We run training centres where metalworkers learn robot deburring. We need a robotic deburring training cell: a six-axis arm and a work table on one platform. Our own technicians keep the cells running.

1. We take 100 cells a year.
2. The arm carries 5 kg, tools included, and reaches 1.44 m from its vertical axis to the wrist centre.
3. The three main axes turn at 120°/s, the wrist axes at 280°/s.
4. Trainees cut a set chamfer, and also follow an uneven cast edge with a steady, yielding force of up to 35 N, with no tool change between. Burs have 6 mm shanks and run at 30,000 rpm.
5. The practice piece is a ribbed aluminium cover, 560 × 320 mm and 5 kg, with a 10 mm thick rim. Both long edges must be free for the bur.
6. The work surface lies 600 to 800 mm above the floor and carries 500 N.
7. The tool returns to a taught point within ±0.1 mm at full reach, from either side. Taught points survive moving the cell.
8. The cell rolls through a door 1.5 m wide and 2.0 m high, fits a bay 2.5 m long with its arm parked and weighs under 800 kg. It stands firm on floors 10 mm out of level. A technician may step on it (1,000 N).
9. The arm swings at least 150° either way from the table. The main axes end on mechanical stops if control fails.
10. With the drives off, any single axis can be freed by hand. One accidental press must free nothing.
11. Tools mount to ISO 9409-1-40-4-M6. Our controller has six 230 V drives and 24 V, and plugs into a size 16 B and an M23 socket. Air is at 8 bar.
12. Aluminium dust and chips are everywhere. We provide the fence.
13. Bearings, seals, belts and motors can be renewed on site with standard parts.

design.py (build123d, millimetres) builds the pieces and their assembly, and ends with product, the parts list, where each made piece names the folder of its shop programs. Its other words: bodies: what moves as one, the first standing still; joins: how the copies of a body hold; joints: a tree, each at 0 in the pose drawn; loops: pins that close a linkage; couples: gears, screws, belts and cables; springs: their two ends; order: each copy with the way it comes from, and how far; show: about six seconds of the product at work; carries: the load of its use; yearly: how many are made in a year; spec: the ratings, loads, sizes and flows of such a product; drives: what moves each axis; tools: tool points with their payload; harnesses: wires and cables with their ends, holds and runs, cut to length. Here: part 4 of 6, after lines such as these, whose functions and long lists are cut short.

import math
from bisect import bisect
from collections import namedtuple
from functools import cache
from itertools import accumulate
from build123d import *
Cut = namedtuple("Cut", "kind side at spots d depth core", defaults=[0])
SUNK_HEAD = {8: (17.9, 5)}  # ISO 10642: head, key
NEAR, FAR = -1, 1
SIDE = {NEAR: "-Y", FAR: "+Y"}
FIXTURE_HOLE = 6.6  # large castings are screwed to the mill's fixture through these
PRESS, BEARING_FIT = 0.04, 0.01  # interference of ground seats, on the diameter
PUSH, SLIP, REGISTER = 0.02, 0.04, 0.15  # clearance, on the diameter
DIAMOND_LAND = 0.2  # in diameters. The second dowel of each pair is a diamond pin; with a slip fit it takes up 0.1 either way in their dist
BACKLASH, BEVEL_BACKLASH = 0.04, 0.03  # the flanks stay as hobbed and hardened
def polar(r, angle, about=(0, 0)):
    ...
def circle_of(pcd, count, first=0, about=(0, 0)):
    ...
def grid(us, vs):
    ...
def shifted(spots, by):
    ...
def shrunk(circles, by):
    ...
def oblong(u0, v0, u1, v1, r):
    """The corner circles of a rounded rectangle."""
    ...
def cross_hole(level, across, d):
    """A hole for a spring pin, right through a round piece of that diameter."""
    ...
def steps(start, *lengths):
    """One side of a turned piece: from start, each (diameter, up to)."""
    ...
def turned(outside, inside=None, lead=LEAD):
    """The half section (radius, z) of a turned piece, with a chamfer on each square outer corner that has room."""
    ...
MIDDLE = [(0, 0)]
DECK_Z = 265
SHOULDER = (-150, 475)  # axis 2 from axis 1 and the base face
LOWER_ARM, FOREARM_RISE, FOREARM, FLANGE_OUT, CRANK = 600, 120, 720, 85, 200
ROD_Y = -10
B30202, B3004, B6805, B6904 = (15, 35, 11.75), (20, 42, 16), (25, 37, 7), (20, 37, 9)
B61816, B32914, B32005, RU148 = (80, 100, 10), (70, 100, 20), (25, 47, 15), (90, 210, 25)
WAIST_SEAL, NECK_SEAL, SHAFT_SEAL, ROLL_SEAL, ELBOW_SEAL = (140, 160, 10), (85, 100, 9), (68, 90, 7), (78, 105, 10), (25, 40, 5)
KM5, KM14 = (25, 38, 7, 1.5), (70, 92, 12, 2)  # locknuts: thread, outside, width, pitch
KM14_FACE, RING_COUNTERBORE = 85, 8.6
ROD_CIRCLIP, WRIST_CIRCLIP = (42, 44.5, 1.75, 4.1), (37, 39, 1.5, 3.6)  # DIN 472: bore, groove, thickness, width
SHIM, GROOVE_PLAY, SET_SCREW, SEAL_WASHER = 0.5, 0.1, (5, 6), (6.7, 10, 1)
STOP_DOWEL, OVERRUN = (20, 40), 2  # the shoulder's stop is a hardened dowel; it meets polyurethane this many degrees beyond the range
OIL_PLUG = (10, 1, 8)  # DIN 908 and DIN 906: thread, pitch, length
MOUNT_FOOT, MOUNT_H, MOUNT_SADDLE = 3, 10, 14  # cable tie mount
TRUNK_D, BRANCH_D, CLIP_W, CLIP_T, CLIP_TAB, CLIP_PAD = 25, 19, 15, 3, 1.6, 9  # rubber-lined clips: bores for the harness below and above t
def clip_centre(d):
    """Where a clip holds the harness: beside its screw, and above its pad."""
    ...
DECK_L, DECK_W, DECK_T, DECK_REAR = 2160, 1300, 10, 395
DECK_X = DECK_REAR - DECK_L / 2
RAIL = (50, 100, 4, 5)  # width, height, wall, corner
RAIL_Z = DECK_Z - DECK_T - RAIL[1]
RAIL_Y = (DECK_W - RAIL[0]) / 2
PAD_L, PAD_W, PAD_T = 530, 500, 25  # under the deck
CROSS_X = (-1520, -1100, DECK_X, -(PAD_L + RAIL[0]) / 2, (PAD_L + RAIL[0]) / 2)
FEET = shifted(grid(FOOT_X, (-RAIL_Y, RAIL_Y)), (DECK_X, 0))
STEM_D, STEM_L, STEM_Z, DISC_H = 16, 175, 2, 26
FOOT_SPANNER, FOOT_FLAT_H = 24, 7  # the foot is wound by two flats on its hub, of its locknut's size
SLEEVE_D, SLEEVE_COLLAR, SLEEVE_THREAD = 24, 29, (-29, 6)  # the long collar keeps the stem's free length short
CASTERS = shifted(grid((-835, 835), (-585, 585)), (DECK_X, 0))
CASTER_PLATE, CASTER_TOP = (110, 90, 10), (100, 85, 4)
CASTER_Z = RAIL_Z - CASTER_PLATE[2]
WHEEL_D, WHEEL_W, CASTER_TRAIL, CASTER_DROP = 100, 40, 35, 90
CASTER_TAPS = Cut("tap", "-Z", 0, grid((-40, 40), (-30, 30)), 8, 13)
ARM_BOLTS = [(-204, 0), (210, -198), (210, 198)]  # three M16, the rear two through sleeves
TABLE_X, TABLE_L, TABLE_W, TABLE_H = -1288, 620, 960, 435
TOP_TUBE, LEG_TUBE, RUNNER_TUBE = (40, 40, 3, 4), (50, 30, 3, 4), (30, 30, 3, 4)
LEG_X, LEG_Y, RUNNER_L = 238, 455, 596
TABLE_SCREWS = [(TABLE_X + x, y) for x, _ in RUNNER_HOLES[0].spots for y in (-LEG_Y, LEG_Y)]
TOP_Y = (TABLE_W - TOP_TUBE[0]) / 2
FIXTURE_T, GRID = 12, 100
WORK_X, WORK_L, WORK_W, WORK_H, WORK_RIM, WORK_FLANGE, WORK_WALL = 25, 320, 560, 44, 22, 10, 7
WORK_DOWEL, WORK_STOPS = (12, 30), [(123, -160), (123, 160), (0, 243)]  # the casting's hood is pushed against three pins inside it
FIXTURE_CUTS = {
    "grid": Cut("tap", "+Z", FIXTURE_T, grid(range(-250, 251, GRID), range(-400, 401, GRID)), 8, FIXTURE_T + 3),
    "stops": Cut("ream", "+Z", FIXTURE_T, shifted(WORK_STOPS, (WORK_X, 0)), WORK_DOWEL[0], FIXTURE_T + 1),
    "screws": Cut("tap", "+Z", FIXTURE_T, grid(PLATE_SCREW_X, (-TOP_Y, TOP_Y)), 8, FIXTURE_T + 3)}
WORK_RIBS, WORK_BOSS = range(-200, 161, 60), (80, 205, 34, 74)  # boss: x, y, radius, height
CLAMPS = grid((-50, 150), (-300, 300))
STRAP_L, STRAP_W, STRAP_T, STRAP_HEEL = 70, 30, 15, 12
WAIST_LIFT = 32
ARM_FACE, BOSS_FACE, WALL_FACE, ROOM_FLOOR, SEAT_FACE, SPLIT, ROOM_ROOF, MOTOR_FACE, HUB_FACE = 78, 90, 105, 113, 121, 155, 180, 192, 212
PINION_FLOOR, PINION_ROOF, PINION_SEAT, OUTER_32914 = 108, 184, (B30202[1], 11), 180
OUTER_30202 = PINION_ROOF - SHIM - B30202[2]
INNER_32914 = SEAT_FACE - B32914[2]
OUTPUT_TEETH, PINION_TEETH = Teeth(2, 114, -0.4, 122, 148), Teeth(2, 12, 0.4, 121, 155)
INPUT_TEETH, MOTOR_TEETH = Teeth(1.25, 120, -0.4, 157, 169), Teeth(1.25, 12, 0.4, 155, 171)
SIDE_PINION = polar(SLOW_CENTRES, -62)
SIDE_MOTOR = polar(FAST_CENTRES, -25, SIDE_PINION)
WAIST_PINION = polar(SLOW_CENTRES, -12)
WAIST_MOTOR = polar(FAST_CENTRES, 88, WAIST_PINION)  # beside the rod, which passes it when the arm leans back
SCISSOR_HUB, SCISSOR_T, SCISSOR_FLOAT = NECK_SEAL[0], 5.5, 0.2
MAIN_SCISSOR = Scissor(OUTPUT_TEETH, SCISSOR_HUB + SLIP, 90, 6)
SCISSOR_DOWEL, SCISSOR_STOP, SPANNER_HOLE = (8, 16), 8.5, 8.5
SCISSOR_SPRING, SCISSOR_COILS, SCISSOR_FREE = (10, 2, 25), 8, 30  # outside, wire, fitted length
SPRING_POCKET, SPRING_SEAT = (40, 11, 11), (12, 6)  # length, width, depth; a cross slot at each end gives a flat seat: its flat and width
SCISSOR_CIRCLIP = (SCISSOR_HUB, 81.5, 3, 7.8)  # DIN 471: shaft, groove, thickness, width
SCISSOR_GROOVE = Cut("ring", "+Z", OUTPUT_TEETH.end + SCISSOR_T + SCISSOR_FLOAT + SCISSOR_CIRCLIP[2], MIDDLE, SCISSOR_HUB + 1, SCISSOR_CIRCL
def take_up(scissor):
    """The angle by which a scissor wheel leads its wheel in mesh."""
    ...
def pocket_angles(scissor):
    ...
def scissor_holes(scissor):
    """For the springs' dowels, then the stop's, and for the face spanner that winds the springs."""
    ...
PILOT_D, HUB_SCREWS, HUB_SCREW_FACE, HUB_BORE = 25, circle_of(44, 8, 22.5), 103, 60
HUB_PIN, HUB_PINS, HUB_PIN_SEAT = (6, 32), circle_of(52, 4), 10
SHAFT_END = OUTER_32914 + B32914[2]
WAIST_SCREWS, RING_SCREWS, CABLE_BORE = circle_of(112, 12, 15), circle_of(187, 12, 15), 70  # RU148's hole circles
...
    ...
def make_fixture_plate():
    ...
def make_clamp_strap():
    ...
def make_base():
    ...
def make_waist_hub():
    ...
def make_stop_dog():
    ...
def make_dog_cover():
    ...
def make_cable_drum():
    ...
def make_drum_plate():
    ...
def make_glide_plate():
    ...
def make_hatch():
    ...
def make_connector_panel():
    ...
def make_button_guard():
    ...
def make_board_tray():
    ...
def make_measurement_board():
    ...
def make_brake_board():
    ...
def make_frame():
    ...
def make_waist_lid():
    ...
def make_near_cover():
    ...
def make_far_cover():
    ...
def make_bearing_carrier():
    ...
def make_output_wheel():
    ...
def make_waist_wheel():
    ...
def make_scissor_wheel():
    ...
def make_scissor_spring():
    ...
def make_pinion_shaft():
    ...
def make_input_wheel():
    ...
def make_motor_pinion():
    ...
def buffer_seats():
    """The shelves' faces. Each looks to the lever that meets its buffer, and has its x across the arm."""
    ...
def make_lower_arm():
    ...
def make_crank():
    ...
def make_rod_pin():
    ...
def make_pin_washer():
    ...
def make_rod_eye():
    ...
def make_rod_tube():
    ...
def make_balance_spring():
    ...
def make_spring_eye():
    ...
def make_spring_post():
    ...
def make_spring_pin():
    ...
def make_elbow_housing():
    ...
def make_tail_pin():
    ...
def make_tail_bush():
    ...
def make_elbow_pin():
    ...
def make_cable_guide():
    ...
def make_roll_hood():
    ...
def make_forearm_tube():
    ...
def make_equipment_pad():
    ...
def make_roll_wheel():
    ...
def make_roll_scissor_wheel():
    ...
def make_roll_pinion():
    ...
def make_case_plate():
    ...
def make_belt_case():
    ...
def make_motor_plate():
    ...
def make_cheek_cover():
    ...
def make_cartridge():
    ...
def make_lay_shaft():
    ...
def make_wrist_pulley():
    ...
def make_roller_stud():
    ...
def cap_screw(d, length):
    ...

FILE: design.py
@cache
def sunk_screw(d, length):
    head, key = SUNK_HEAD[d]
    with BuildPart() as screw:
        revolve(half_section([(0, -length), (d / 2 - 0.8, -length), (d / 2, 0.8 - length), (d / 2, (d - head) / 2), (head / 2, 0), (0, 0)]), Axis.Z)
        with BuildSketch():
            RegularPolygon(key / 2, 6, major_radius=False)
        extrude(amount=-0.44 * d, mode=Mode.SUBTRACT)
    return screw.part


@cache
def sleeve(bore, d, length):
    return round_piece(turned(steps(0, (d, length)), bore and steps(0, (bore, length)), 0))


@cache
def dowel(d, length):
    return round_piece(turned(steps(0, (d, length))))


@cache
def diamond_pin(d, length, shank):
    """A locating pin whose round m6 shank is pressed in. Its head is relieved to two lands, so that it gives along x."""
    r, land = (d - SLIP) / 2, DIAMOND_LAND * d / 2
    crest = math.sqrt(r * r - land * land)
    with BuildPart() as pin:
        revolve(half_section(turned(steps(0, (d + BEARING_FIT, shank), (2 * r, length)))), Axis.Z)
        with BuildSketch(Plane.XY.offset(shank)), PolarLocations(0, 2):
            Polygon((0.65 * r, 0), (land, -crest), (land, -d), (d, -d), (d, d), (land, d), (land, crest), align=None)
        extrude(amount=length, mode=Mode.SUBTRACT)
    return pin.part


@cache
def heat_set_insert(size):
    thread, d, length = size
    return round_piece(turned(steps(-length, (d, 0)), steps(-length, (thread, 0)), 0))


@cache
def slit_pin(size):
    """A slotted spring pin, ISO 8752."""
    d, length = size
    with BuildPart() as pin:
        revolve(half_section(turned(steps(0, (d, length)), steps(0, (0.6 * d, length)), 0.2)), Axis.Z)
        extrude(keyway((0.1 * d, d)), length, mode=Mode.SUBTRACT)
    return pin.part


def circlip(size):
    seat, groove, thickness, width = size
    bore = groove if groove < seat else groove - 2 * width
    with BuildPart() as ring:  # its eyes are left off
        add(sleeve(bore, bore + 2 * width, thickness))
        extrude(keyway((groove / 4, groove)), thickness, mode=Mode.SUBTRACT)
    return ring.part


def race(size):
    """The diameter at which a bearing's two rings part."""
    return size[0] + (0.48 if size == RU148 else 0.32) * (size[1] - size[0])


def inner_ring(size):
    return sleeve(size[0], race(size), size[2])


def outer_ring(size):
    return sleeve(race(size) + 0.4, size[1], size[2])


def make_waist_inner_ring():
    with BuildPart() as ring:
        add(inner_ring(RU148))
        machine(Cut("drill", "+Z", RU148[2], WAIST_SCREWS, 9, RU148[2]))
    return ring.part


def make_waist_outer_ring():
    with BuildPart() as ring:
        add(outer_ring(RU148))
        machine(Cut("drill", "+Z", RU148[2], RING_SCREWS, 9, RU148[2]), Cut("sink", "+Z", RU148[2], RING_SCREWS, 14, RING_COUNTERBORE))
    return ring.part


@cache
def lip_seal(size):
    bore, r, width = size[0] / 2, size[1] / 2, size[2]
    return round_piece([(bore + 0.6, 0), (r, 0), (r, width), (r - 2, width), (r - 2, 2), (bore + 2.6, 2), (bore + 2.6, width - 1), (bore, width - 1), (bore, width - 3)])


@cache
def locknut(size, face=0):
    thread, d, width, _ = size
    with BuildPart() as nut:
        revolve(half_section(turned([(face / 2 or 0.65 * thread / 2 + 0.35 * d / 2, 0), (d / 2, 1), (d / 2, width)], steps(0, (thread, width)), 0)), Axis.Z)
        with BuildSketch(), PolarLocations(d / 2, 4):
            Rectangle(4, 0.06 * d + 2.5)
        extrude(amount=width, mode=Mode.SUBTRACT)
    return nut.part


@cache
def parallel_key(size):
    """It lies along z, with its foot at x = 0."""
    width, height, length = size
    with BuildPart() as key:
        with BuildSketch(Plane.YZ):
            SlotOverall(length, width + 2 * BEARING_FIT, rotation=90)
        extrude(amount=height)
    return key.part


def hexagon_part(flats, height, outline):
    """A hexagon from z = 0, on a turned core that gives its bore."""
    with BuildPart() as part:
        with BuildSketch():
            RegularPolygon(flats / 2, 6, major_radius=False)
            Circle(flats / 2 - 0.5, mode=Mode.SUBTRACT)
        extrude(amount=height)
        revolve(half_section(outline), Axis.Z)
    return part.part


def make_foot_nut():
    return hexagon_part(FOOT_SPANNER, 8, turned(steps(0, (23.5, 8)), steps(0, (STEM_D, 8)), 0))


def make_spacer():
    return hexagon_part(5.5, SPACER_H, [(0, -4), *steps(-4, (3, 0), (5, SPACER_H)), (1.5, SPACER_H), (1.5, 3), (0, 3)])


def make_air_inlet():
    return hexagon_part(22, 6, turned(steps(-18, (16, 0), (21.5, 6), (17, 20)), steps(-18, (7, 20)), 0))


def make_signal_socket():
    return hexagon_part(26, 4, turned(steps(-10, (20, 0), (25.5, 4), (23, 20)), [(0, -10), (0, 8), *steps(8, (19, 20))], 0))


def screw_plug(head):
    """An oil plug with a head of that height, or with none."""
    with BuildPart() as plug:
        revolve(half_section(turned(steps(-OIL_PLUG[2], (OIL_PLUG[0], 0), *[(14, head)] * bool(head)), lead=0)), Axis.Z)
        with BuildSketch(Plane.XY.offset(head)):
            RegularPolygon(2.5, 6, major_radius=False)
        extrude(amount=-5, mode=Mode.SUBTRACT)
    return plug.part


def make_breather():
    with BuildPart() as plug:  # its sintered filter is left out
        add(screw_plug(9))
        Hole(1)
    return plug.part


def make_earth_bar():
    with BuildPart() as bar:  # its clamping screws are left off
        with BuildSketch():
            Rectangle(*EARTH_BAR[:2])
        extrude(amount=EARTH_BAR[2])
        machine(Cut("drill", "+Z", EARTH_BAR[2], EARTH_BAR_SCREWS, 4.5, EARTH_BAR[2]), Cut("sink", "+Z", EARTH_BAR[2], EARTH_WAYS, 3, 5))
    return bar.part


def make_power_socket():
    with BuildPart() as socket:
        for size in (POWER_FLANGE, POWER_HOOD):
            extrude(hull(centred(*size[:2], 4)), size[2], dir=(0, 0, 1))
        extrude(Pos(0, 0, INSERT_FACE) * hull(centred(*POWER_INSERT, 2)), POWER_HOOD[2], dir=(0, 0, 1), mode=Mode.SUBTRACT)
        extrude(hull(centred(*POWER_INSERT, 2)), INSERT_BACK, dir=(0, 0, -1))
        machine(Cut("drill", "+Z", POWER_FLANGE[2], POWER_SCREWS, 4.5, POWER_FLANGE[2]), Cut("sink", "+Z", INSERT_FACE, POWER_POLES, 3, 8))
    return socket.part


def make_battery():
    with BuildPart() as pack:
        extrude(hull(centred(*BATTERY[:2], 5)), BATTERY[2], dir=(0, 0, 1))
        extrude(hull([(*spot, 6) for spot in BATTERY_SCREWS]), 2, dir=(0, 0, 1))
        machine(Cut("drill", "+Z", 2, BATTERY_SCREWS, 3.4, 2))
    return pack.part


def make_cable_mount():
    """A saddle for a cable tie, with a screw hole in its foot."""
    with BuildPart() as mount:
        extrude(hull(oblong(-7, -7, 20, 7, 2)), MOUNT_FOOT, dir=(0, 0, 1))
        extrude(hull(oblong(MOUNT_SADDLE - 6, -6, MOUNT_SADDLE + 5, 6, 1)), MOUNT_H, dir=(0, 0, 1))
        with Locations((MOUNT_SADDLE, 0, MOUNT_H - 3.5)):
            Box(6, 14, 3, mode=Mode.SUBTRACT)
        machine(Cut("drill", "+Z", MOUNT_FOOT, MIDDLE, 5.5, MOUNT_FOOT))
    return mount.part


@cache
def harness_clip(d):
    """A rubber-lined clip that lies on z = 0 with its screw on z, and holds the harness along y."""
    with BuildPart() as clip:
        with BuildSketch(Plane.XZ):
            with Locations((-CLIP_W / 2, 0)):
                Rectangle(clip_centre(d)[0] + CLIP_W / 2, CLIP_TAB, align=Align.MIN)
            with Locations(clip_centre(d)):
                Circle(d / 2 + CLIP_T)
                Circle(d / 2, mode=Mode.SUBTRACT)
        extrude(amount=CLIP_W / 2, both=True)
        Hole(6.4 / 2)
    return clip.part


def make_workpiece():
    """A ribbed cover as it comes from the foundry; the student deburrs its rim."""
    hood = centred(WORK_L - 2 * WORK_RIM, WORK_W - 2 * WORK_RIM, 30)
    with BuildPart() as work:
        add(drafted(Plane.XY, centred(WORK_L, WORK_W, 24), WORK_FLANGE))
        add(drafted(Plane.XY, hood, WORK_H, 12, 6))
        for y in WORK_RIBS:
            add(drafted(Plane.XY.offset(WORK_H - 2), [(-110, y, 5), (110, y, 5)], 12, 2, 6))
        add(drafted(Plane.XY.offset(WORK_H - 4), [WORK_BOSS[:3]], WORK_BOSS[3] - WORK_H + 4, 12, 6))
        add(drafted(Plane.XY, shrunk(hood, WORK_WALL), WORK_H - WORK_WALL, 6, 6), mode=Mode.SUBTRACT)
        add(drafted(Plane.XY.offset(WORK_H - 10), shrunk([WORK_BOSS[:3]], WORK_WALL), WORK_BOSS[3] - WORK_H + 10 - WORK_WALL, 6, 6), mode=Mode.SUBTRACT)
    return work.part


def make_caster_top():
    with BuildPart() as top:
        extrude(hull(centred(*CASTER_TOP[:2], 8)), CASTER_TOP[2], dir=(0, 0, -1))
        revolve(half_section(turned(steps(-18, (24, -16), (16, -10), (58, -CASTER_TOP[2])), lead=0)), Axis.Z)
        machine(Cut("drill", "+Z", 0, CASTER_TAPS.spots, 9, CASTER_TOP[2]))
    return top.part


def make_caster_fork():
    with BuildPart() as fork:
        extrude(Plane.XZ * hull([(-24, -14, 4), (CASTER_TRAIL, -CASTER_DROP, 12), (28, -14, 4)]), WHEEL_W / 2 + 5, both=True)
        with Locations((0, 0, -16)):
            Box(2 * WHEEL_D, WHEEL_W + 1, 2 * WHEEL_D, align=(Align.CENTER, Align.CENTER, Align.MAX), mode=Mode.SUBTRACT)
        with Locations((CASTER_TRAIL, 0, -CASTER_DROP)):
            Cylinder(6, WHEEL_W + 14, rotation=(90, 0, 0))
        machine(Cut("sink", "+Z", 0, MIDDLE, 16.1, 20))
    return fork.part


def make_caster_wheel():
    with BuildPart() as wheel:
        Cylinder(WHEEL_D / 2, WHEEL_W)
        fillet(wheel.edges().filter_by(GeomType.CIRCLE), 7)
        Hole(6.05)
    return wheel.part


def make_motor_stator():
    with BuildPart() as stator:
        extrude(hull(centred(MOTOR_SQUARE, MOTOR_SQUARE, 12)), MOTOR_FLANGE, dir=(0, 0, 1))
        with BuildSketch():
            RegularPolygon(MOTOR_SQUARE / 2 - 2, 8, major_radius=False, rotation=22.5)
            fillet(vertices(), 10)
        extrude(amount=MOTOR_STATOR)
        with BuildSketch():
            Circle((MOTOR_PILOT[0] - SLIP) / 2)
        extrude(amount=-MOTOR_PILOT[1])
        revolve(half_section(turned(steps(-MOTOR_PILOT[1], (MOTOR_SHAFT + 0.1, 16), (MOTOR_MAGNETS + 1, MOTOR_STATOR - 14), (MOTOR_SHAFT + 0.1, MOTOR_STATOR)), lead=0)), Axis.Z, mode=Mode.SUBTRACT)
        machine(Cut("drill", "+Z", MOTOR_FLANGE, circle_of(MOTOR_PCD, 4, 45), 9, MOTOR_FLANGE))
    return stator.part


def make_motor_box():
    with BuildPart() as box:
        add(drafted(Plane.XY.offset(MOTOR_BRAKE), MOTOR_BOX, MOTOR_END - MOTOR_BRAKE, 6))
        machine(Cut("sink", "-Z", MOTOR_BRAKE, MIDDLE, 76, MOTOR_END - MOTOR_BRAKE - 4))
        for x, y, z, thread in MOTOR_SOCKETS.values():
            with BuildSketch(Plane.XY.offset(z)), Locations((x, y)):
                Circle(thread / 2)
                Circle(thread / 2 - 1.5, mode=Mode.SUBTRACT)
                Circle(thread / 2 - 3)
            extrude(amount=MOTOR_BRAKE - z)
    return box.part


def flanged(outline):
    """The front of a small motor or of its gearhead."""
    with BuildPart() as case:
        with BuildSketch():
            RectangleRounded(GEARMOTOR_SQUARE, GEARMOTOR_SQUARE, 6)
            Circle(GEARMOTOR_PILOT[0] / 2, mode=Mode.SUBTRACT)
        extrude(amount=GEARMOTOR_FLANGE)
        revolve(half_section(outline), Axis.Z)
        machine(Cut("drill", "+Z", GEARMOTOR_FLANGE, circle_of(GEARMOTOR_PCD, 4, 45), 5.5, GEARMOTOR_FLANGE))
    return case.part


def keyed(outline):
    """The shaft of a small motor or of its gearhead."""
    with BuildPart() as output:
        revolve(half_section(outline), Axis.Z)
        with Locations((GEARMOTOR_KEY_FLOOR, 0, 13 - GEARMOTOR_SHAFT[1])):
            add(parallel_key(GEARMOTOR_KEY))
    return output.part


def make_reducer_case():
    return round_piece(REDUCER_CASE, Cut("sink", "-Z", 0, REDUCER_TAPS, 3, REDUCER_THREAD), Cut("sink", "-Z", 0, REDUCER_HOLES, 3.4, REDUCER_L))


def make_reducer_output():
    return round_piece(REDUCER_OUTPUT, *[Cut("sink", "+Z", REDUCER_FACE, spots, d, REDUCER_THREAD) for spots, d in ((OUTPUT_OUTER_TAPS, 3), ([OUTPUT_DOWEL, *OUTPUT_INNER_TAPS], 4))])


def make_reducer_input(length, pin_at, pin):
    """The wave generator on its shaft, which is cut to length and cross drilled. Its wheel is pushed on by hand,
    so that no press loads the unit's bearings. It is drawn round"""
    return round_piece(turned(steps(-length, (STUB_D - PUSH, 2.3), (40.6, 11.7))), cross_hole(-pin_at, STUB_D + 1, pin[0]))


def socketed(outline, socket):
    """A section of a gearmotor, with an angled socket on the far side that looks toward the flange."""
    x, y, z, thread = GEARMOTOR_SOCKETS[socket]
    with BuildPart() as part:
        revolve(half_section(outline), Axis.Z)
        with BuildSketch(Plane.XY.offset(z)), Locations((x, y)):
            Circle(thread / 2)
            Circle(thread / 2 - 1, mode=Mode.SUBTRACT)
        extrude(amount=9)
        extrude(Plane.XY.offset(z + 9) * hull([(x, y, thread / 2 + 2), (x, y - 22, thread / 2 + 2)]), 10, dir=(0, 0, 1))
    return part.part


def belt(plane, wheels, thickness, width):
    with BuildPart() as band:  # its teeth are left off
        with BuildSketch(plane):
            add(hull(shrunk(wheels, -thickness)))
            add(hull(wheels), mode=Mode.SUBTRACT)
        extrude(amount=width)
    return band.part


def make_belt():
    return belt(Plane.YZ.offset(BELT_X), [(*FOREARM_AXIS, LARGE_D / 2), (*BEND_MOTOR, SMALL_D / 2)], BELT_T, BELT_W)


def make_wrist_belt():
    return belt(across(WRIST_BELT_W / 2), [(0, 0, WRIST_PULLEY_D / 2), (LAY_X, 0, WRIST_PULLEY_D / 2), (*ROLLER_AT, -ROLLER[1] / 2 - WRIST_BELT_T)], WRIST_BELT_T, WRIST_BELT_W)


def bevel_gear(size, *cuts, key=None):
    """A straight bevel gear along z, with its cone's apex at the origin. It has a gap on x."""
    r, z, m = size.module * size.count / 2, size.module * size.mate / 2, size.module
    cone = math.hypot(r, z)
    cos, sin, toe = z / cone, r / cone, 1 - size.face / cone
    on_back = lambda rise, f=1: (f * (r + rise * cos), f * (z - rise * sin))
    low = on_back(-2 * m)
    blank = [(size.bore / 2, toe * low[1]), on_back(-2 * m, toe), on_back(m, toe), on_back(m), low, (size.hub / 2, low[1]), (size.hub / 2, size.back), (size.bore / 2, size.back)]
    side = [polar(radius, 180 * cos / size.count - angle) for radius, angle in flank(m, size.count / cos, 0, BEVEL_BACKLASH)]
    side.append((side[-1][0] + 0.4 * m, side[-1][1] + 0.15 * m))
    gap = [(on_back(u - r / cos)[0], v, on_back(u - r / cos)[1]) for u, v in side[::-1] + [(u, -v) for u, v in side]]
    cutter = Solid.make_loft([Wire.make_polygon([Vector(p) * f for p in gap]) for f in (toe - 0.05, 1.05)], True)
    with BuildPart() as wheel:
        revolve(half_section(blank), Axis.Z)
        add([Rot(0, 0, 360 * k / size.count) * cutter for k in range(size.count)], mode=Mode.SUBTRACT)
        machine(*cuts)
        if key:
            extrude(keyway(key), size.back, mode=Mode.SUBTRACT)
    return wheel.part


def make_valve_block():
    length, width, height = VALVE_BLOCK
    with BuildPart() as block:
        extrude(hull(centred(length, width, 3)), VALVE_BASE, dir=(0, 0, 1))
        for x in (-11, 0, 11):
            extrude(hull(shifted(centred(10, width - 2, 1), (x, 0))), height, dir=(0, 0, 1))
        machine(Cut("drill", "+Z", VALVE_BASE, VALVE_SCREWS, 4.5, VALVE_BASE))
        add([facing("+Z", VALVE_BASE, VALVE_INLET) * sleeve(6, 12, FITTING_H), facing("+Z", VALVE_BASE, VALVE_SOCKET) * sleeve(6, 8, FITTING_H)])
        for port, y in VALVE_OUTLETS.items():
            add(facing("-X", -length / 2, (y, VALVE_BASE / 2)) * sleeve(TOOL_PORTS[port][3] - 2, TOOL_PORTS[port][3] + 4, FITTING_H))
    return block.part


def air_elbow(port, start_y):
    """A push-in elbow between the spindles, its mouth toward the bracket."""
    x, y, z, d = TOOL_PORTS[port]
    return [facing(SIDE[math.copysign(1, y - start_y)], start_y, (x - 17, z)) * sleeve(0, d, abs(y - start_y)), facing("-X", x, (y, z)) * sleeve(0, d + 4, 24)]


def make_big_spindle():
    with BuildPart() as spindle:
        with Locations(BIG_AT):
            add(round_piece(BIG_BODY, Cut("sink", "+Z", BIG_NOSE, MIDDLE, SPINDLE_SHAFT[0] + 0.1, SPINDLE_SHAFT[1])))
            with Locations((0, 0, BIG_SEAM[1])):
                Torus(BIG_SEAM[0], SEAM_R, mode=Mode.SUBTRACT)
        split(bisect_by=Plane.YZ.offset(-BRACKET_T), keep=Keep.BOTTOM)
        add(air_elbow("big", BIG_AT[1]))
        machine(Cut("sink", "+X", -BRACKET_T, BIG_SCREWS, 5, SPINDLE_THREAD), Cut("sink", "+X", -BRACKET_T, BIG_DOWELS, SMALL_DOWEL[0], 7))
    return spindle.part


def make_slim_spindle():
    with BuildPart() as spindle:
        with Locations(SLIM_MOTOR_AT):
            add(round_piece(SLIM_MOTOR, Cut("sink", "+Z", 72, [polar(30, a) for a in (130, 180, 230, 280)], 9, 91)))
        add(drafted(Plane.XY.offset(-92), [(*SLIM_AT, 30), (SLIM_MOTOR_AT[0] - 6, SLIM_MOTOR_AT[1], 24)], -26, 6, 8))
        with Locations(SLIM_AT):
            add(round_piece(SLIM_HEAD, Cut("sink", "-Z", SLIM_NOSE, MIDDLE, SPINDLE_SHAFT[0] + 0.1, SPINDLE_SHAFT[1])))
            with Locations((0, 0, SLIM_SEAM[1])):
                Torus(SLIM_SEAM[0], SEAM_R, mode=Mode.SUBTRACT)
            with Locations((0, 0, BOOT_SCREW_Z)), PolarLocations(SLIM_BOOT[-1][0], BOOT_SCREWS, 15):
                Cylinder(BOOT_SCREW_HEAD[0] / 2, 2 * BOOT_SCREW_HEAD[1], rotation=(0, 90, 0))
        split(bisect_by=Plane.YZ.offset(-BRACKET_T), keep=Keep.BOTTOM)
        add(air_elbow("slim", SLIM_MOTOR_AT[1]) + air_elbow("float", SLIM_MOTOR_AT[1]))
        machine(Cut("sink", "+X", -BRACKET_T, SLIM_SCREWS, 5, SPINDLE_THREAD), Cut("sink", "+X", -BRACKET_T, SLIM_DOWELS, SMALL_DOWEL[0], 7))
    return spindle.part


def make_spindle_shaft():
    flats, height = COLLET_NUT
    return hexagon_part(flats, height - 1, turned(steps(0, (flats - 0.5, height - 1), (SPINDLE_SHAFT[0], height + SPINDLE_SHAFT[1])), [*steps(0, (BUR_SHANK + 0.4, COLLET_LIP), (COLLET_D, BUR_GRIP)), (0, BUR_GRIP), (0, height + SPINDLE_SHAFT[1])], 0))


def make_collet():
    with BuildPart() as collet:
        with Locations((0, 0, COLLET_LIP)):
            add(sleeve(BUR_SHANK - SLIP, COLLET_D, BUR_GRIP - COLLET_LIP))
        with BuildSketch(), PolarLocations(COLLET_D / 2, 4):
            Rectangle(3, 0.6)
        extrude(amount=BUR_GRIP - 5, mode=Mode.SUBTRACT)
    return collet.part


def make_bur():
    d, length = BUR_HEAD
    with BuildPart() as bur:
        revolve(half_section([(0, -BUR_OUT), (d / 4, -BUR_OUT), (d / 2, 3 - BUR_OUT), (d / 2, length - BUR_OUT), *steps(length - BUR_OUT, (BUR_SHANK, BUR_GRIP)), (0, BUR_GRIP)]), Axis.Z)
        with BuildSketch(Plane.XY.offset(-BUR_OUT)), PolarLocations(0, 10):
            Polygon((d / 2 - 1.2, 0), (d / 2 + 1, 0), polar(d / 2 + 0.1, 34), align=None)
        extrude(amount=length, mode=Mode.SUBTRACT)
    return bur.part


# ---------------------------------------------------------------- places

ARM = Pos(0, 0, DECK_Z)
AXIS_2 = ARM * Pos(SHOULDER[0], 0, SHOULDER[1])
AXIS_3 = AXIS_2 * Pos(0, 0, LOWER_ARM)
ROLL = AXIS_3 * Pos(0, 0, FOREARM_RISE)
SHAFTS = ROLL * facing("+X")
WRIST = ROLL * Pos(-FOREARM, 0, 0)
HAND = WRIST * facing("-X")
TOOL = WRIST * Pos(-FLANGE_OUT, 0, 0)
PANEL = ARM * Pos(BASE_REAR, 0, 0)
TRAY = PANEL * Pos(0, TRAY_Y, TRAY_Z)
TABLE = Pos(TABLE_X, 0, DECK_Z)
FIXTURE = TABLE * Pos(0, 0, TABLE_H)
LEDGE = AXIS_3 * Pos(0, 0, LEDGE_FACE)
Train = namedtuple("Train", "wheel pinion motor_pinion motor hand")  # hand: the way that its springs turn the scissor wheel


def up(height, turn=0):
    return Pos(0, 0, height) * Rot(0, 0, turn)


def on_panel(spot, out=PANEL_T):
    return PANEL * Pos(out, *spot) * Plane.YZ.location


def in_mesh(wheel_at, wheel_turn, wheel, pinion_at, pinion):
    """How far a pinion is turned so that its teeth stand in the wheel's gaps."""
    line = math.degrees(math.atan2(pinion_at[1] - wheel_at[1], pinion_at[0] - wheel_at[0]))
    return line + 180 + (180 + (line - wheel_turn) * wheel.count) / pinion.count


def train(place, pinion, motor, motor_turn=0, hand=1):
    slow = in_mesh((0, 0), hand * take_up(MAIN_SCISSOR) / 2, OUTPUT_TEETH, pinion, PINION_TEETH)
    fast = in_mesh(pinion, slow, INPUT_TEETH, motor, MOTOR_TEETH)
    return Train(place, place * Pos(*pinion) * up(0, slow), place * Pos(*motor) * up(0, fast), place * Pos(*motor) * up(MOTOR_FACE, motor_turn), hand)


TRAINS = [train(ARM * up(WAIST_LIFT), WAIST_PINION, WAIST_MOTOR, 90),
          train(AXIS_2 * facing("+Y"), *[(x, -z) for x, z in (SIDE_PINION, SIDE_MOTOR)]),
          train(AXIS_2 * facing("-Y"), SIDE_PINION, SIDE_MOTOR, hand=-1)]  # its scissor wheel is turned over, so that on both uprights the arm's weight bears on the solid wheel
GEARMOTORS = [AXIS_3 * facing("-X", CASE_FRONT, ROLL_MOTOR), AXIS_3 * facing("+X", BEND_MOTOR_X, BEND_MOTOR), AXIS_3 * facing("+X", TURN_MOTOR_X, FOREARM_AXIS)]
ROLL_TURN = 180 / ROLL_PINION_TEETH.count - ROLL_RATIO * take_up(ROLL_SCISSOR) / 2
ROLL_PINION_PLACE = AXIS_3 * facing("+X", 0, ROLL_MOTOR) * up(0, 180 + ROLL_TURN)
ROLL_WHEEL_PLACE = SHAFTS * up(0, 180)
SCISSORS = [(t.wheel, MAIN_SCISSOR, t.hand) for t in TRAINS] + [(ROLL_WHEEL_PLACE, ROLL_SCISSOR, 1)]  # axes 1 to 4
MOUNTS = [ARM * facing("-Z", BASE_MOUNT_Z, BASE_MOUNT) * up(0, 30),
          *[ARM * facing("+Z", FRAME_TOP, spot) * up(0, turn) for spot, turn in zip(FRAME_MOUNTS, (-70, 28))],
          ROLL * facing("+Y", PAD_FLAT, (HOSE_MOUNT_X, 0))]

TRUNK_CLIPS = [ARM * mouths(tap)[0] * up(0, turn) for tap, turn in ((BASE_CUTS["clip"], 180 - LOOP_OUTER[1]), (DRUM_CUTS["clip"], -LOOP_INNER[1]), (HORN_CLIP, -90))]
BRANCH_CLIPS = [AXIS_2 * mouths(tap)[0] * up(0, 90) for tap in ARM_CLIPS.values()]
EARTHS = [place * mouths(cuts["earth"])[0] for place, cuts in ((AXIS_3, ELBOW_CUTS), (ARM, BASE_CUTS), (AXIS_2, ARM_CUTS))]
EARTH_RAIL = on_panel(EARTH_BAR_AT, 0) * facing("-Z")
DOG_PLACE = ARM * Pos(STOP_R, 0, DOG_Z)
WRIST_SHAFTS = WRIST * facing("+X")
LAY_PLACES = [WRIST * facing(side, 0, (x, 0)) for side, x in (("-Y", LAY_X), ("+Y", LAY_X), ("+Y", 0))]  # bend, turn, and turn on axis 5
LAY_SHAFTS = [place * up(0, turn) for place, turn in zip(LAY_PLACES, (0, 180 / TURN_PINION.count, 180 / TURN_PINION.count))]
MITRES = [*LAY_SHAFTS, WRIST_SHAFTS * up(LAY_X), HAND]
WRIST_PULLEYS = [*LAY_SHAFTS, WRIST * facing("-Y")]
REDUCERS = [WRIST * facing("+Y", WRIST_FORK[NEAR]), HAND * up(HAND_DISC[1])]


def scissor_place(place, scissor, hand):
    return place * up(scissor.wheel.end + SCISSOR_T / 2, hand * take_up(scissor)) * Rot(90 - 90 * hand, 0, 0)


def scissor_dowels(place, scissor, hand):
    """Their places, flush with the scissor wheel's outer face."""
    tips = place * up(scissor.wheel.end + SCISSOR_T - SCISSOR_DOWEL[1], hand * take_up(scissor))
    return [tips * Pos(x, hand * y) for x, y in scissor_holes(scissor)["dowels"].spots]


def scissor_springs(place, scissor, hand):
    """Their places, each on a seat of its pocket."""
    level = scissor.wheel.end - SPRING_POCKET[2] + SCISSOR_SPRING[0] / 2
    return [place * up(level, angle) * facing(SIDE[hand], -hand * SPRING_POCKET[0] / 2, (scissor.r, 0)) for angle in pocket_angles(scissor)]


def pinned(hole, pin):
    """The place of a pin that lies midway in its cross hole."""
    return mouths(hole, -hole.at - pin[1] / 2)[0]


def on_shaft(tap, r):
    """The place of a set screw whose tip bears at this radius."""
    return mouths(tap, r + SET_SCREW[1] - tap.at)[0]


def both_sides(place, level, spots=MIDDLE):
    """Places at this distance from the arm's middle plane, looking outward: the near ones, then the far ones."""
    return [place * facing(side, sign * level, spot) for sign, side in SIDE.items() for spot in spots]


def second_dowels(places):
    """The second place of each pair, turned so that its x points to the first."""
    return [Plane(second.position, first.position - second.position, Plane(second).z_dir).location for first, second in zip(places[::2], places[1::2])]


if __name__ == "__main__":
    side_rail, end_rail, cross_member, caster_plate = make_side_rail(), make_end_rail(), make_cross_member(), make_caster_plate()
    foot_sleeve, foot_disc, foot_nut, locating_sleeve = make_foot_sleeve(), make_foot_disc(), make_foot_nut(), make_locating_sleeve()
    foot_stem = round_piece(turned(steps(-STEM_L, (STEM_D, 0))))
    caster_top, caster_fork, caster_wheel = make_caster_top(), make_caster_fork(), make_caster_wheel()
    runner, leg, top_side, top_end, strap = make_runner(), make_leg(), make_top_side(), make_top_end(), make_clamp_strap()
    output_wheel, pinion_shaft, input_wheel, motor_pinion = make_output_wheel(), make_pinion_shaft(), make_input_wheel(), make_motor_pinion()
    scissor_wheel, scissor_spring, scissor_circlip = make_scissor_wheel(), make_scissor_spring(), circlip(SCISSOR_CIRCLIP)
    stator, rotor, brake, resolver, motor_box = make_motor_stator(), round_piece(MOTOR_ROTOR, MOTOR_SHAFT_HOLE), round_piece(MOTOR_BRAKE_RING), round_piece(MOTOR_RESOLVER), make_motor_box()
    o_ring, oil_plug, breather, spacer, mount = Torus(sum(MOTOR_RING) / 2, MOTOR_RING[1] / 2), screw_plug(3), make_breather(), make_spacer(), make_cable_mount()
    pin_washer, rod_eye, elbow_pin = make_pin_washer(), make_rod_eye(), make_elbow_pin()
    spring, spring_post, spring_pin, spring_eye, turn_pinion = make_balance_spring(), make_spring_post(), make_spring_pin(), make_spring_eye(), bevel_gear(TURN_PINION, MITRE_HOLE)
    cartridge, lay_shaft, wrist_pulley, wrist_belt, roller_stud, cheek_cover = make_cartridge(), make_lay_shaft(), make_wrist_pulley(), make_wrist_belt(), make_roller_stud(), make_cheek_cover()
    reducer_case, reducer_output, wrist_stator, wrist_rotor = make_reducer_case(), make_reducer_output(), flanged(WRIST_STATOR), keyed(WRIST_ROTOR)
    small_brake, small_resolver = socketed(SMALL_BRAKE, "power"), socketed(SMALL_RESOLVER, "resolver")
    spindle_shaft, collet, bur = make_spindle_shaft(), make_collet(), make_bur()
    rod_circlip, set_screw = circlip(ROD_CIRCLIP), round_piece(turned(steps(-SET_SCREW[1], (SET_SCREW[0], 0))))
    drain_plug, button_boot, hole_plug = screw_plug(0), round_piece(BUTTON_BOOT), round_piece(turned(steps(-6, (FIXTURE_HOLE + 0.4, 0), (9, 1)), lead=0))

    rail_z, top_z = RAIL_Z + RAIL[1] / 2, TABLE_H - TOP_TUBE[1] / 2
    casters = [Pos(x, y, CASTER_Z) for x, y in CASTERS]
    straps = [FIXTURE * Pos(x, y) * up(FIXTURE_T, 180 * (y < 0)) for x, y in CLAMPS]
    spacers = mouths(TRAY_CUTS["spacers"])
    spacers = [TRAY * p for p in spacers] + [PANEL * facing("-X", 0, spot) for spot in PANEL_CUTS["spacers"].spots]
    pinion_bearings = [t.pinion * up(level) for t in TRAINS for level in (PINION_FLOOR, OUTER_30202)]
    taper_bearings = [t.wheel * up(level) for t in TRAINS[1:] for level in (INNER_32914, OUTER_32914)] + [SHAFTS * up(x) for x in (ROLL_FRONT, ROLL_REAR)]
    rod_ends = [axis * facing("+Y", ROD_Y, (CRANK, 0)) for axis in (AXIS_2, AXIS_3)]
    pin_ends = [rod_ends[0] * up(ROD_BEARING[1]), rod_ends[0] * facing("-Z", CRANK_OUT - ROD_Y), rod_ends[1] * facing("-Z", TAIL_PIN_ENDS[0])]
    spring_pins = both_sides(AXIS_2, LUG_FACE, grid([0], (SPRING_LOW, SPRING_HIGH)))
    wrist_bearings, stub_bearings = ([WRIST_SHAFTS * up(x) for x in levels] for levels in (BEND_BEARING_X, STUB_BEARING_X))
    lay_bearings = [place * up(level) for place in LAY_PLACES for level in LAY_BEARINGS]
    shaft_keys = [place * Pos(seat.at - seat.depth, 0, (seat.spots[0][1] + seat.spots[1][1]) / 2) for place, seat in zip((WRIST_SHAFTS, WRIST_SHAFTS, SHAFTS), (*SLEEVE_KEYSEATS.values(), PULLEY_KEYSEAT))]
    collets = [TOOL * facing("-Z", BIG_NOSE + COLLET_NUT[1], BIG_AT), TOOL * Pos(*SLIM_AT, SLIM_NOSE - COLLET_NUT[1])]
    frame_dowels = [ARM * p for p in floors(FRAME_CUTS["lid dowels"])] + both_sides(AXIS_2, SPLIT - FRAME_DOWEL_SEAT, COVER_DOWELS)
    case_dowels, spindle_dowels = [AXIS_3 * p for p in floors(ELBOW_CUTS["case dowels"])], [TOOL * p for p in floors(BRACKET_CUTS["spindle dowels"])]
    small_pulley = AXIS_3 * facing("+X", 0, BEND_MOTOR)
    set_screws = [place * on_shaft(tap, (GEARMOTOR_SHAFT[0] - PUSH) / 2) for place, tap in ((ROLL_PINION_PLACE, ROLL_PINION_TAP), (small_pulley, SMALL_PULLEY_TAP), (SHAFTS, COUPLING_TAP))]
    set_screws += [SHAFTS * on_shaft(LARGE_PULLEY_TAP, (25 - PUSH) / 2)]
    set_screws += [place * up(-LUG_FACE, turn) * on_shaft(POST_CUTS[0], (SPRING_PIN_D - SLIP) / 2) for place, turn in zip(spring_pins, (90, 0, -90, 0))]

    assembly = Compound(children=[
        up(DECK_Z - DECK_T) * make_deck(),  # Deck-1
        *[Pos(DECK_X, sign * RAIL_Y) * up(rail_z, 90 + 90 * sign) * side_rail for sign in SIDE],  # Side rail
        *[Pos(DECK_X + sign * (DECK_L - RAIL[0]) / 2, 0) * up(rail_z, 90 * sign) * end_rail for sign in SIDE],  # End rail
        *[Pos(x, 0) * up(rail_z, 90) * cross_member for x in CROSS_X],  # Cross member
        up(DECK_Z - DECK_T - PAD_T) * make_arm_pad(),  # Arm pad-1
        *[place * caster_plate for place in casters],  # Caster plate
        *[place * caster_top for place in casters],  # Caster top
        *[place * caster_fork for place in casters],  # Caster fork
        *[place * facing("+Y", 0, (CASTER_TRAIL, -CASTER_DROP)) * caster_wheel for place in casters],  # Caster wheel
        *[place * p * cap_screw(8, 12) for place in casters for p in mouths(CASTER_TAPS, CASTER_TOP[2])],  # Caster screw
        *[Pos(x, y, RAIL_Z) * foot_sleeve for x, y in FEET],  # Foot sleeve
        *[Pos(x, y, STEM_Z + STEM_L) * foot_stem for x, y in FEET],  # Foot stem
        *[Pos(x, y, 0) * foot_disc for x, y in FEET],  # Foot disc
        *[Pos(x, y, RAIL_Z - SLEEVE_COLLAR - 8) * foot_nut for x, y in FEET],  # Foot nut

        *[TABLE * Pos(0, sign * LEG_Y, RUNNER_TUBE[1] / 2) * runner for sign in SIDE],  # Runner
        *[TABLE * Pos(x, sign * LEG_Y, RUNNER_TUBE[1]) * leg for sign in SIDE for x in (-LEG_X, LEG_X)],  # Leg
        *[TABLE * Pos(0, sign * TOP_Y) * up(top_z, 90 + 90 * sign) * top_side for sign in SIDE],  # Top side
        *[TABLE * Pos(sign * (TABLE_L - TOP_TUBE[0]) / 2, 0) * up(top_z, 90 * sign) * top_end for sign in SIDE],  # Top end
        *[Pos(x, y, DECK_Z + RUNNER_TUBE[2]) * cap_screw(8, 12) for x, y in TABLE_SCREWS],  # Table screw
        FIXTURE * make_fixture_plate(),  # Fixture plate-1
        *[FIXTURE * facing("-Z", -TOP_TUBE[2], spot) * cap_screw(8, 12) for spot in FIXTURE_CUTS["screws"].spots],  # Fixture screw
        *[FIXTURE * Pos(*spot) * dowel(*WORK_DOWEL) for spot in FIXTURE_CUTS["stops"].spots],  # Work dowel
        FIXTURE * Pos(WORK_X, 0, FIXTURE_T) * make_workpiece(),  # Workpiece-1
        *[place * strap for place in straps],  # Clamp strap
        *[place * up(WORK_FLANGE + STRAP_T) * cap_screw(8, 35) for place in straps],  # Clamp screw

        ARM * make_base(),  # Base-1
        *[ARM * Pos(x, y, -DECK_T) * locating_sleeve for x, y in ARM_BOLTS[1:]],  # Locating sleeve
        *[ARM * p * sleeve(17, 30, 3) for p in floors(BASE_CUTS["bolt faces"])],  # Base washer
        *[ARM * p * up(3) * cap_screw(16, 70) for p in floors(BASE_CUTS["bolt faces"])],  # Base bolt
        PANEL * make_connector_panel(),  # Connector panel-1
        *[on_panel(spot) * cap_screw(6, 16) for spot in PANEL_SCREWS],  # Panel screw
        on_panel(POWER_AT) * make_power_socket(),  # Power socket-1
        *[PANEL * p * cap_screw(4, 8) for p in mouths(PANEL_CUTS["power socket"], POWER_FLANGE[2]) + mouths(PANEL_CUTS["tray"])],  # Socket screw
        on_panel(SIGNAL_AT) * make_signal_socket(),  # Signal socket-1
        on_panel(AIR_AT) * make_air_inlet(),  # Air inlet-1
        *[on_panel(spot, 0) * button_boot for spot in shifted(BUTTONS, BRAKE_BOARD_AT)],  # Button boot
        on_panel(BRAKE_BOARD_AT) * make_button_guard(),  # Button guard-1
        *[PANEL * p * cap_screw(4, 10) for p in mouths(PANEL_CUTS["guard"], GUARD_T)],  # Guard screw
        EARTH_RAIL * make_earth_bar(),  # Earth bar-1
        *[EARTH_RAIL * Pos(*spot, EARTH_BAR[2]) * cap_screw(4, 12) for spot in EARTH_BAR_SCREWS],  # Earth bar screw
        *[place * sleeve(*EARTH_WASHER) for place in EARTHS],  # Earth washer
        *[place * up(EARTH_WASHER[2]) * cap_screw(4, 6) for place in EARTHS],  # Earth screw
        ARM * Pos(*HATCH_AT, HATCH_Z) * make_hatch(),  # Hatch-1
        *[ARM * p * cap_screw(5, 10) for p in mouths(BASE_CUTS["hatch screws"], HATCH[2])],  # Hatch screw
        TRAY * make_board_tray(),  # Board tray-1
        *[place * spacer for place in spacers],  # Spacer
        TRAY * Pos(TRAY_BOARD, 0, TRAY_T + SPACER_H) * make_measurement_board(),  # Measurement board-1
        on_panel(BRAKE_BOARD_AT, -SPACER_H - BOARD_T) * make_brake_board(),  # Brake board-1
        *[place * up(SPACER_H + BOARD_T) * cap_screw(3, 6) for place in spacers],  # Board screw
        TRAY * Pos(*TRAY_BATTERY, TRAY_T) * make_battery(),  # Battery-1
        *[TRAY * p * cap_screw(3, 6) for p in mouths(TRAY_CUTS["battery"], 2)],  # Battery screw
        *[place * mount for place in MOUNTS],  # Cable mount
        *[place * up(MOUNT_FOOT) * cap_screw(5, 10) for place in MOUNTS],  # Mount screw
        *[ARM * p * hole_plug for p in mouths(BASE_CUTS["fixture holes"])],  # Hole plug
        DOG_PLACE * make_stop_dog(),  # Stop dog-1
        *[place * sleeve(0, *WAIST_BUFFER) for place in both_sides(DOG_PLACE, DOG[1] / 2, [(0, DOG[2] / 2)])],  # Waist buffer
        ARM * Pos(STOP_R, 0, DOG_SEAT) * make_dog_cover(),  # Dog cover-1
        *[ARM * p * sunk_screw(8, 20) for p in mouths(BASE_CUTS["dog cover"], DOG_COVER[2])],  # Dog cover screw
        DOG_PLACE * floors(DOG_CUTS["dowel"])[0] * dowel(*DOG_DOWEL),  # Dog dowel-1
        AXIS_2 * floors(ARM_CUTS["stop pin"])[0] * dowel(*STOP_DOWEL),  # Stop dowel-1
        *[AXIS_2 * Pos(x, SHELF_Y, SHELF_Z) * Box(*SHOULDER_BUFFER, align=(Align.CENTER, Align.MIN, Align.MIN)) for x in (-SHELF_X, SHELF_X)],  # Shoulder buffer
        *[AXIS_2 * seat.location * Box(*CRANK_BUFFER, align=(Align.MAX, Align.CENTER, Align.MIN)) for seat in buffer_seats()],  # Crank buffer

        ARM * make_waist_hub(),  # Waist hub-1
        TRAINS[0].wheel * make_waist_wheel(),  # Waist wheel-1
        ARM * up(RING_Z) * make_waist_inner_ring(),  # Waist bearing inner-1
        ARM * up(RING_Z) * make_waist_outer_ring(),  # Waist bearing outer-1
        *[ARM * facing("-Z", BASE_BOSS_Z, spot) * cap_screw(8, 90) for spot in WAIST_SCREWS],  # Waist screw
        *[ARM * facing("+Z", WAIST_SPLIT - RING_COUNTERBORE, spot) * cap_screw(8, 30) for spot in RING_SCREWS],  # Ring screw
        ARM * make_waist_lid(),  # Waist lid-1
        ARM * up(LID_Z) * lip_seal(WAIST_SEAL),  # Waist seal-1
        ARM * floors(FRAME_CUTS["neck seal"])[0] * lip_seal(NECK_SEAL),  # Neck seal-1
        *[ARM * p * cap_screw(8, 30) for p in floors(LID_CUTS["screw heads"])],  # Lid screw
        *[place * dowel(*FRAME_DOWEL) for place in frame_dowels[::2]],  # Frame dowel
        *[place * diamond_pin(*FRAME_DOWEL, FRAME_DOWEL_SEAT) for place in second_dowels(frame_dowels)],  # Frame diamond pin
        ARM * make_frame(),  # Frame-1
        ARM * make_cable_drum(),  # Cable drum-1
        *[ARM * p * heat_set_insert(DRUM_INSERT) for p in mouths(DRUM_CUTS["plate"])],  # Drum insert
        ARM * mouths(DRUM_CUTS["clip"])[0] * heat_set_insert(CLIP_INSERT),  # Clip insert-1
        ARM * up(DRUM_TOP) * make_drum_plate(),  # Drum plate-1
        *[ARM * p * cap_screw(3, 10) for p in mouths(DRUM_CUTS["plate"], DRUM_PLATE_T)],  # Drum screw
        *[ARM * p * cap_screw(6, 12) for p in mouths(FRAME_CUTS["drum plate"], DRUM_PLATE_T)],  # Drum plate screw
        ARM * make_glide_plate(),  # Glide plate-1
        *[place * harness_clip(TRUNK_D) for place in TRUNK_CLIPS],  # Trunk clip
        *[place * harness_clip(BRANCH_D) for place in BRANCH_CLIPS],  # Branch clip
        *[place * up(CLIP_TAB) * cap_screw(6, 12) for place in TRUNK_CLIPS + BRANCH_CLIPS],  # Clip screw
        AXIS_2 * make_near_cover(),  # Near cover-1
        AXIS_2 * make_far_cover(),  # Far cover-1
        *[place * cap_screw(8, 25) for place in both_sides(AXIS_2, COVER_SCREW_FACE, COVER_SCREWS)],  # Cover screw
        *[place * oil_plug for place in both_sides(AXIS_2, OIL_PLUG_FACE, OIL_PLUGS)],  # Oil plug
        *[place * breather for place in (ARM * mouths(FRAME_CUTS["oil plugs"])[0], *both_sides(AXIS_2, OIL_PLUG_FACE, COVER_BREATHER))],  # Breather
        *[ARM * mouths(cut, -1)[0] * drain_plug for cut in (LID_CUTS["drain"], FRAME_CUTS["oil level"])],  # Drain plug
        *[t.wheel * output_wheel for t in TRAINS[1:]],  # Output wheel
        *[t.wheel * Pos(x, y, HUB_SCREW_FACE) * cap_screw(8, 40) for t in TRAINS[1:] for x, y in HUB_SCREWS],  # Hub screw

        *[t.wheel * Pos(x, y, ARM_FACE - HUB_PIN_SEAT) * slit_pin(HUB_PIN) for t in TRAINS[1:] for x, y in HUB_PINS],  # Hub pin
        *[t.wheel * up(SHAFT_END) * sleeve(90, B32914[1] - 0.2, SHIM) for t in TRAINS[1:]],  # Preload shim
        *[t.wheel * up(SHAFT_END - 9) * sleeve(0, HUB_BORE, 8) for t in TRAINS[1:]],  # Bore cap
        *[t.wheel * up(INNER_32914 - SHAFT_SEAL[2] - 1) * lip_seal(SHAFT_SEAL) for t in TRAINS[1:]],  # Shaft seal
        *[scissor_place(*axis) * scissor_wheel for axis in SCISSORS[:3]],  # Scissor wheel
        *[place * scissor_spring for axis in SCISSORS for place in scissor_springs(*axis)],  # Scissor spring
        *[place * dowel(*SCISSOR_DOWEL) for axis in SCISSORS for place in scissor_dowels(*axis)],  # Scissor dowel
        *[t.wheel * floors(SCISSOR_GROOVE)[0] * up(GROOVE_PLAY / 2) * scissor_circlip for t in TRAINS],  # Scissor circlip
        *[place * inner_ring(B32914) for place in taper_bearings],  # Taper bearing inner
        *[place * outer_ring(B32914) for place in taper_bearings],  # Taper bearing outer
        *[t.pinion * pinion_shaft for t in TRAINS],  # Pinion shaft
        *[t.pinion * Pos(PINION_KEY_FLOOR, 0, PINION_KEY_AT) * parallel_key(PINION_KEY) for t in TRAINS],  # Pinion key
        *[t.pinion * input_wheel for t in TRAINS],  # Input wheel
        *[place * inner_ring(B30202) for place in pinion_bearings],  # Pinion bearing inner
        *[place * outer_ring(B30202) for place in pinion_bearings],  # Pinion bearing outer
        *[t.pinion * up(PINION_ROOF - SHIM) * sleeve(28, B30202[1] - 0.2, SHIM) for t in TRAINS],  # Pinion shim
        *[t.motor_pinion * motor_pinion for t in TRAINS],  # Motor pinion
        *[t.motor * stator for t in TRAINS],  # Main stator
        *[t.motor_pinion * up(MOTOR_FACE) * rotor for t in TRAINS],  # Main rotor
        *[t.motor_pinion * pinned(MOTOR_PINION_HOLE, MOTOR_PIN) * slit_pin(MOTOR_PIN) for t in TRAINS],  # Motor pin
        *[t.motor * brake for t in TRAINS],  # Main brake
        *[t.motor * resolver for t in TRAINS],  # Main resolver
        *[t.motor * motor_box for t in TRAINS],  # Main connection box
        *[t.motor * up(-MOTOR_PILOT[1] - 0.4 * MOTOR_RING[1]) * o_ring for t in TRAINS],  # Motor O-ring
        *[t.motor * Pos(x, y, MOTOR_FLANGE) * cap_screw(8, 20) for t in TRAINS for x, y in circle_of(MOTOR_PCD, 4, 45)],  # Motor screw

        AXIS_2 * make_lower_arm(),  # Lower arm-1
        TRAINS[2].wheel * make_bearing_carrier(),  # Bearing carrier-1
        *[ARM * p * sleeve(*SEAL_WASHER) for p in mouths(FRAME_CUTS["carrier screws"])],  # Carrier washer
        *[ARM * p * cap_screw(6, 35) for p in mouths(FRAME_CUTS["carrier screws"], SEAL_WASHER[2])],  # Carrier screw
        TRAINS[2].wheel * up(CARRIER_SEAT) * inner_ring(B61816),  # Support bearing inner-1
        TRAINS[2].wheel * up(CARRIER_SEAT) * outer_ring(B61816),  # Support bearing outer-1
        AXIS_2 * make_crank(),  # Crank-1
        rod_ends[0] * make_rod_pin(),  # Rod pin-1
        rod_ends[1] * make_tail_pin(),  # Tail pin-1
        rod_ends[1] * make_tail_bush(),  # Tail bush-1
        *[place * up(ROD_BEARING[0]) * inner_ring(B3004) for place in rod_ends],  # Rod bearing inner
        *[place * up(ROD_BEARING[0]) * outer_ring(B3004) for place in rod_ends],  # Rod bearing outer
        *[place * up(ROD_BEARING[1] + GROOVE_PLAY / 2) * rod_circlip for place in rod_ends],  # Rod circlip
        *[place * pin_washer for place in pin_ends],  # Pin washer
        *[place * up(PIN_WASHER_T) * cap_screw(6, 12) for place in pin_ends],  # Pin screw
        *[axis * Pos(CRANK, ROD_Y, 0) * Rot(0, turn, 0) * rod_eye for axis, turn in ((AXIS_2, 0), (AXIS_3, 180))],  # Rod eye
        AXIS_2 * Pos(CRANK, ROD_Y, EYE_REACH) * make_rod_tube(),  # Rod tube-1
        *[place * spring_post for place in both_sides(AXIS_2, 0, [(0, SPRING_HIGH)])],  # Spring post
        *[place * spring_pin for place in spring_pins],  # Spring pin
        *[place * up(EYE_PLAY) * sleeve(*SPRING_BUSH) for place in spring_pins],  # Eye bush
        *[place * up(EYE_PLAY) * spring_eye for place in spring_pins],  # Spring eye
        *[AXIS_2 * Pos(0, sign * SPRING_Y, SPRING_LOW - HOOK_R) * spring for sign in SIDE],  # Balance spring

        AXIS_3 * make_elbow_housing(),  # Elbow housing-1
        *[place * elbow_pin for place in both_sides(AXIS_3, 0)],  # Elbow pin
        *[place * inner_ring(B32005) for place in both_sides(AXIS_3, EAR_SEAT)],  # Elbow bearing inner
        *[place * outer_ring(B32005) for place in both_sides(AXIS_3, EAR_SEAT)],  # Elbow bearing outer
        *[place * lip_seal(ELBOW_SEAL) for place in both_sides(AXIS_3, EAR_IN + 1)],  # Elbow seal
        *[place * locknut(KM5) for place in both_sides(AXIS_3, ELBOW_NUT)],  # Elbow locknut
        *[place * sleeve(0, B32005[1], 4) for place in both_sides(AXIS_3, EAR_FACE - 4)],  # Elbow cap
        LEDGE * Pos(*GUIDE_AT) * make_cable_guide(),  # Cable guide-1
        *[AXIS_3 * p * cap_screw(4, 10) for p in mouths(ELBOW_CUTS["guide screws"], GUIDE_T)],  # Guide screw
        LEDGE * Pos(*VALVE_AT) * make_valve_block(),  # Valve block-1
        *[AXIS_3 * p * cap_screw(4, 25) for p in mouths(ELBOW_CUTS["valve screws"], VALVE_BASE)],  # Valve screw
        AXIS_3 * make_roll_hood(),  # Roll hood-1
        *[AXIS_3 * mouths(ELBOW_CUTS[name], HOOD_LUG)[0] * cap_screw(4, 12) for name in ("near hood screw", "far hood screw")],  # Hood screw
        ROLL * make_forearm_tube(),  # Forearm tube-1
        SHAFTS * up(ROLL_SHOULDER - ROLL_SEAL[2]) * lip_seal(ROLL_SEAL),  # Roll seal-1
        ROLL * Pos(PAD_X, 0, -PAD_FLAT) * make_equipment_pad(),  # Equipment pad-1
        *[ROLL * Pos(PAD_X, 0, -PAD_FLAT) * p * cap_screw(6, 20) for p in mouths(ARM_PAD_CUTS["screws"])],  # Pad screw
        SHAFTS * up(ROLL_KEY_AT, 180) * Pos(ROLL_KEY_FLOOR, 0) * parallel_key(ROLL_KEY),  # Roll key-1
        ROLL_WHEEL_PLACE * make_roll_wheel(),  # Roll wheel-1
        scissor_place(*SCISSORS[3]) * make_roll_scissor_wheel(),  # Roll scissor wheel-1
        SHAFTS * up(ROLL_NUT) * locknut(KM14, KM14_FACE),  # Roll locknut-1
        ROLL_PINION_PLACE * make_roll_pinion(),  # Roll pinion-1
        AXIS_3 * make_case_plate(),  # Case plate-1
        AXIS_3 * make_belt_case(),  # Belt case-1
        AXIS_3 * mouths(BELT_CASE_CUTS["belt window"], -6)[0] * sleeve(0, BELT_WINDOW[1], 4),  # Window cap-1
        case_dowels[0] * dowel(*CASE_DOWEL),  # Case dowel-1
        second_dowels(case_dowels)[0] * diamond_pin(*CASE_DOWEL, CASE_DOWEL_SEAT),  # Case diamond pin-1
        *[AXIS_3 * p * cap_screw(5, 50) for p in floors(BELT_CASE_CUTS["screw heads"])],  # Case screw
        GEARMOTORS[0] * flanged(GEARHEAD),  # Roll gearhead-1
        GEARMOTORS[0] * up(0, -ROLL_TURN) * keyed(GEARHEAD_OUTPUT),  # Roll output-1
        GEARMOTORS[0] * round_piece(SMALL_STATOR),  # Roll stator-1
        GEARMOTORS[0] * round_piece(SMALL_ROTOR),  # Roll rotor-1
        GEARMOTORS[0] * small_brake,  # Roll brake-1
        GEARMOTORS[0] * small_resolver,  # Roll resolver-1
        *[place * wrist_stator for place in GEARMOTORS[1:]],  # Wrist stator
        *[place * wrist_rotor for place in GEARMOTORS[1:]],  # Wrist rotor
        *[place * small_brake for place in GEARMOTORS[1:]],  # Wrist brake
        *[place * small_resolver for place in GEARMOTORS[1:]],  # Wrist resolver
        *[place * Pos(x, y, GEARMOTOR_FLANGE) * cap_screw(5, 16) for place in GEARMOTORS for x, y in circle_of(GEARMOTOR_PCD, 4, 45)],  # Gearmotor screw
        AXIS_3 * Pos(0, *BEND_MOTOR) * make_motor_plate(),  # Motor plate-1
        *[AXIS_3 * p * sleeve(*TENSION_WASHER) for p in mouths(BELT_CASE_CUTS["tension screws"], PLATE_T)],  # Tension washer
        *[AXIS_3 * p * cap_screw(6, 20) for p in mouths(BELT_CASE_CUTS["tension screws"], PLATE_T + TENSION_WASHER[2])],  # Tension screw
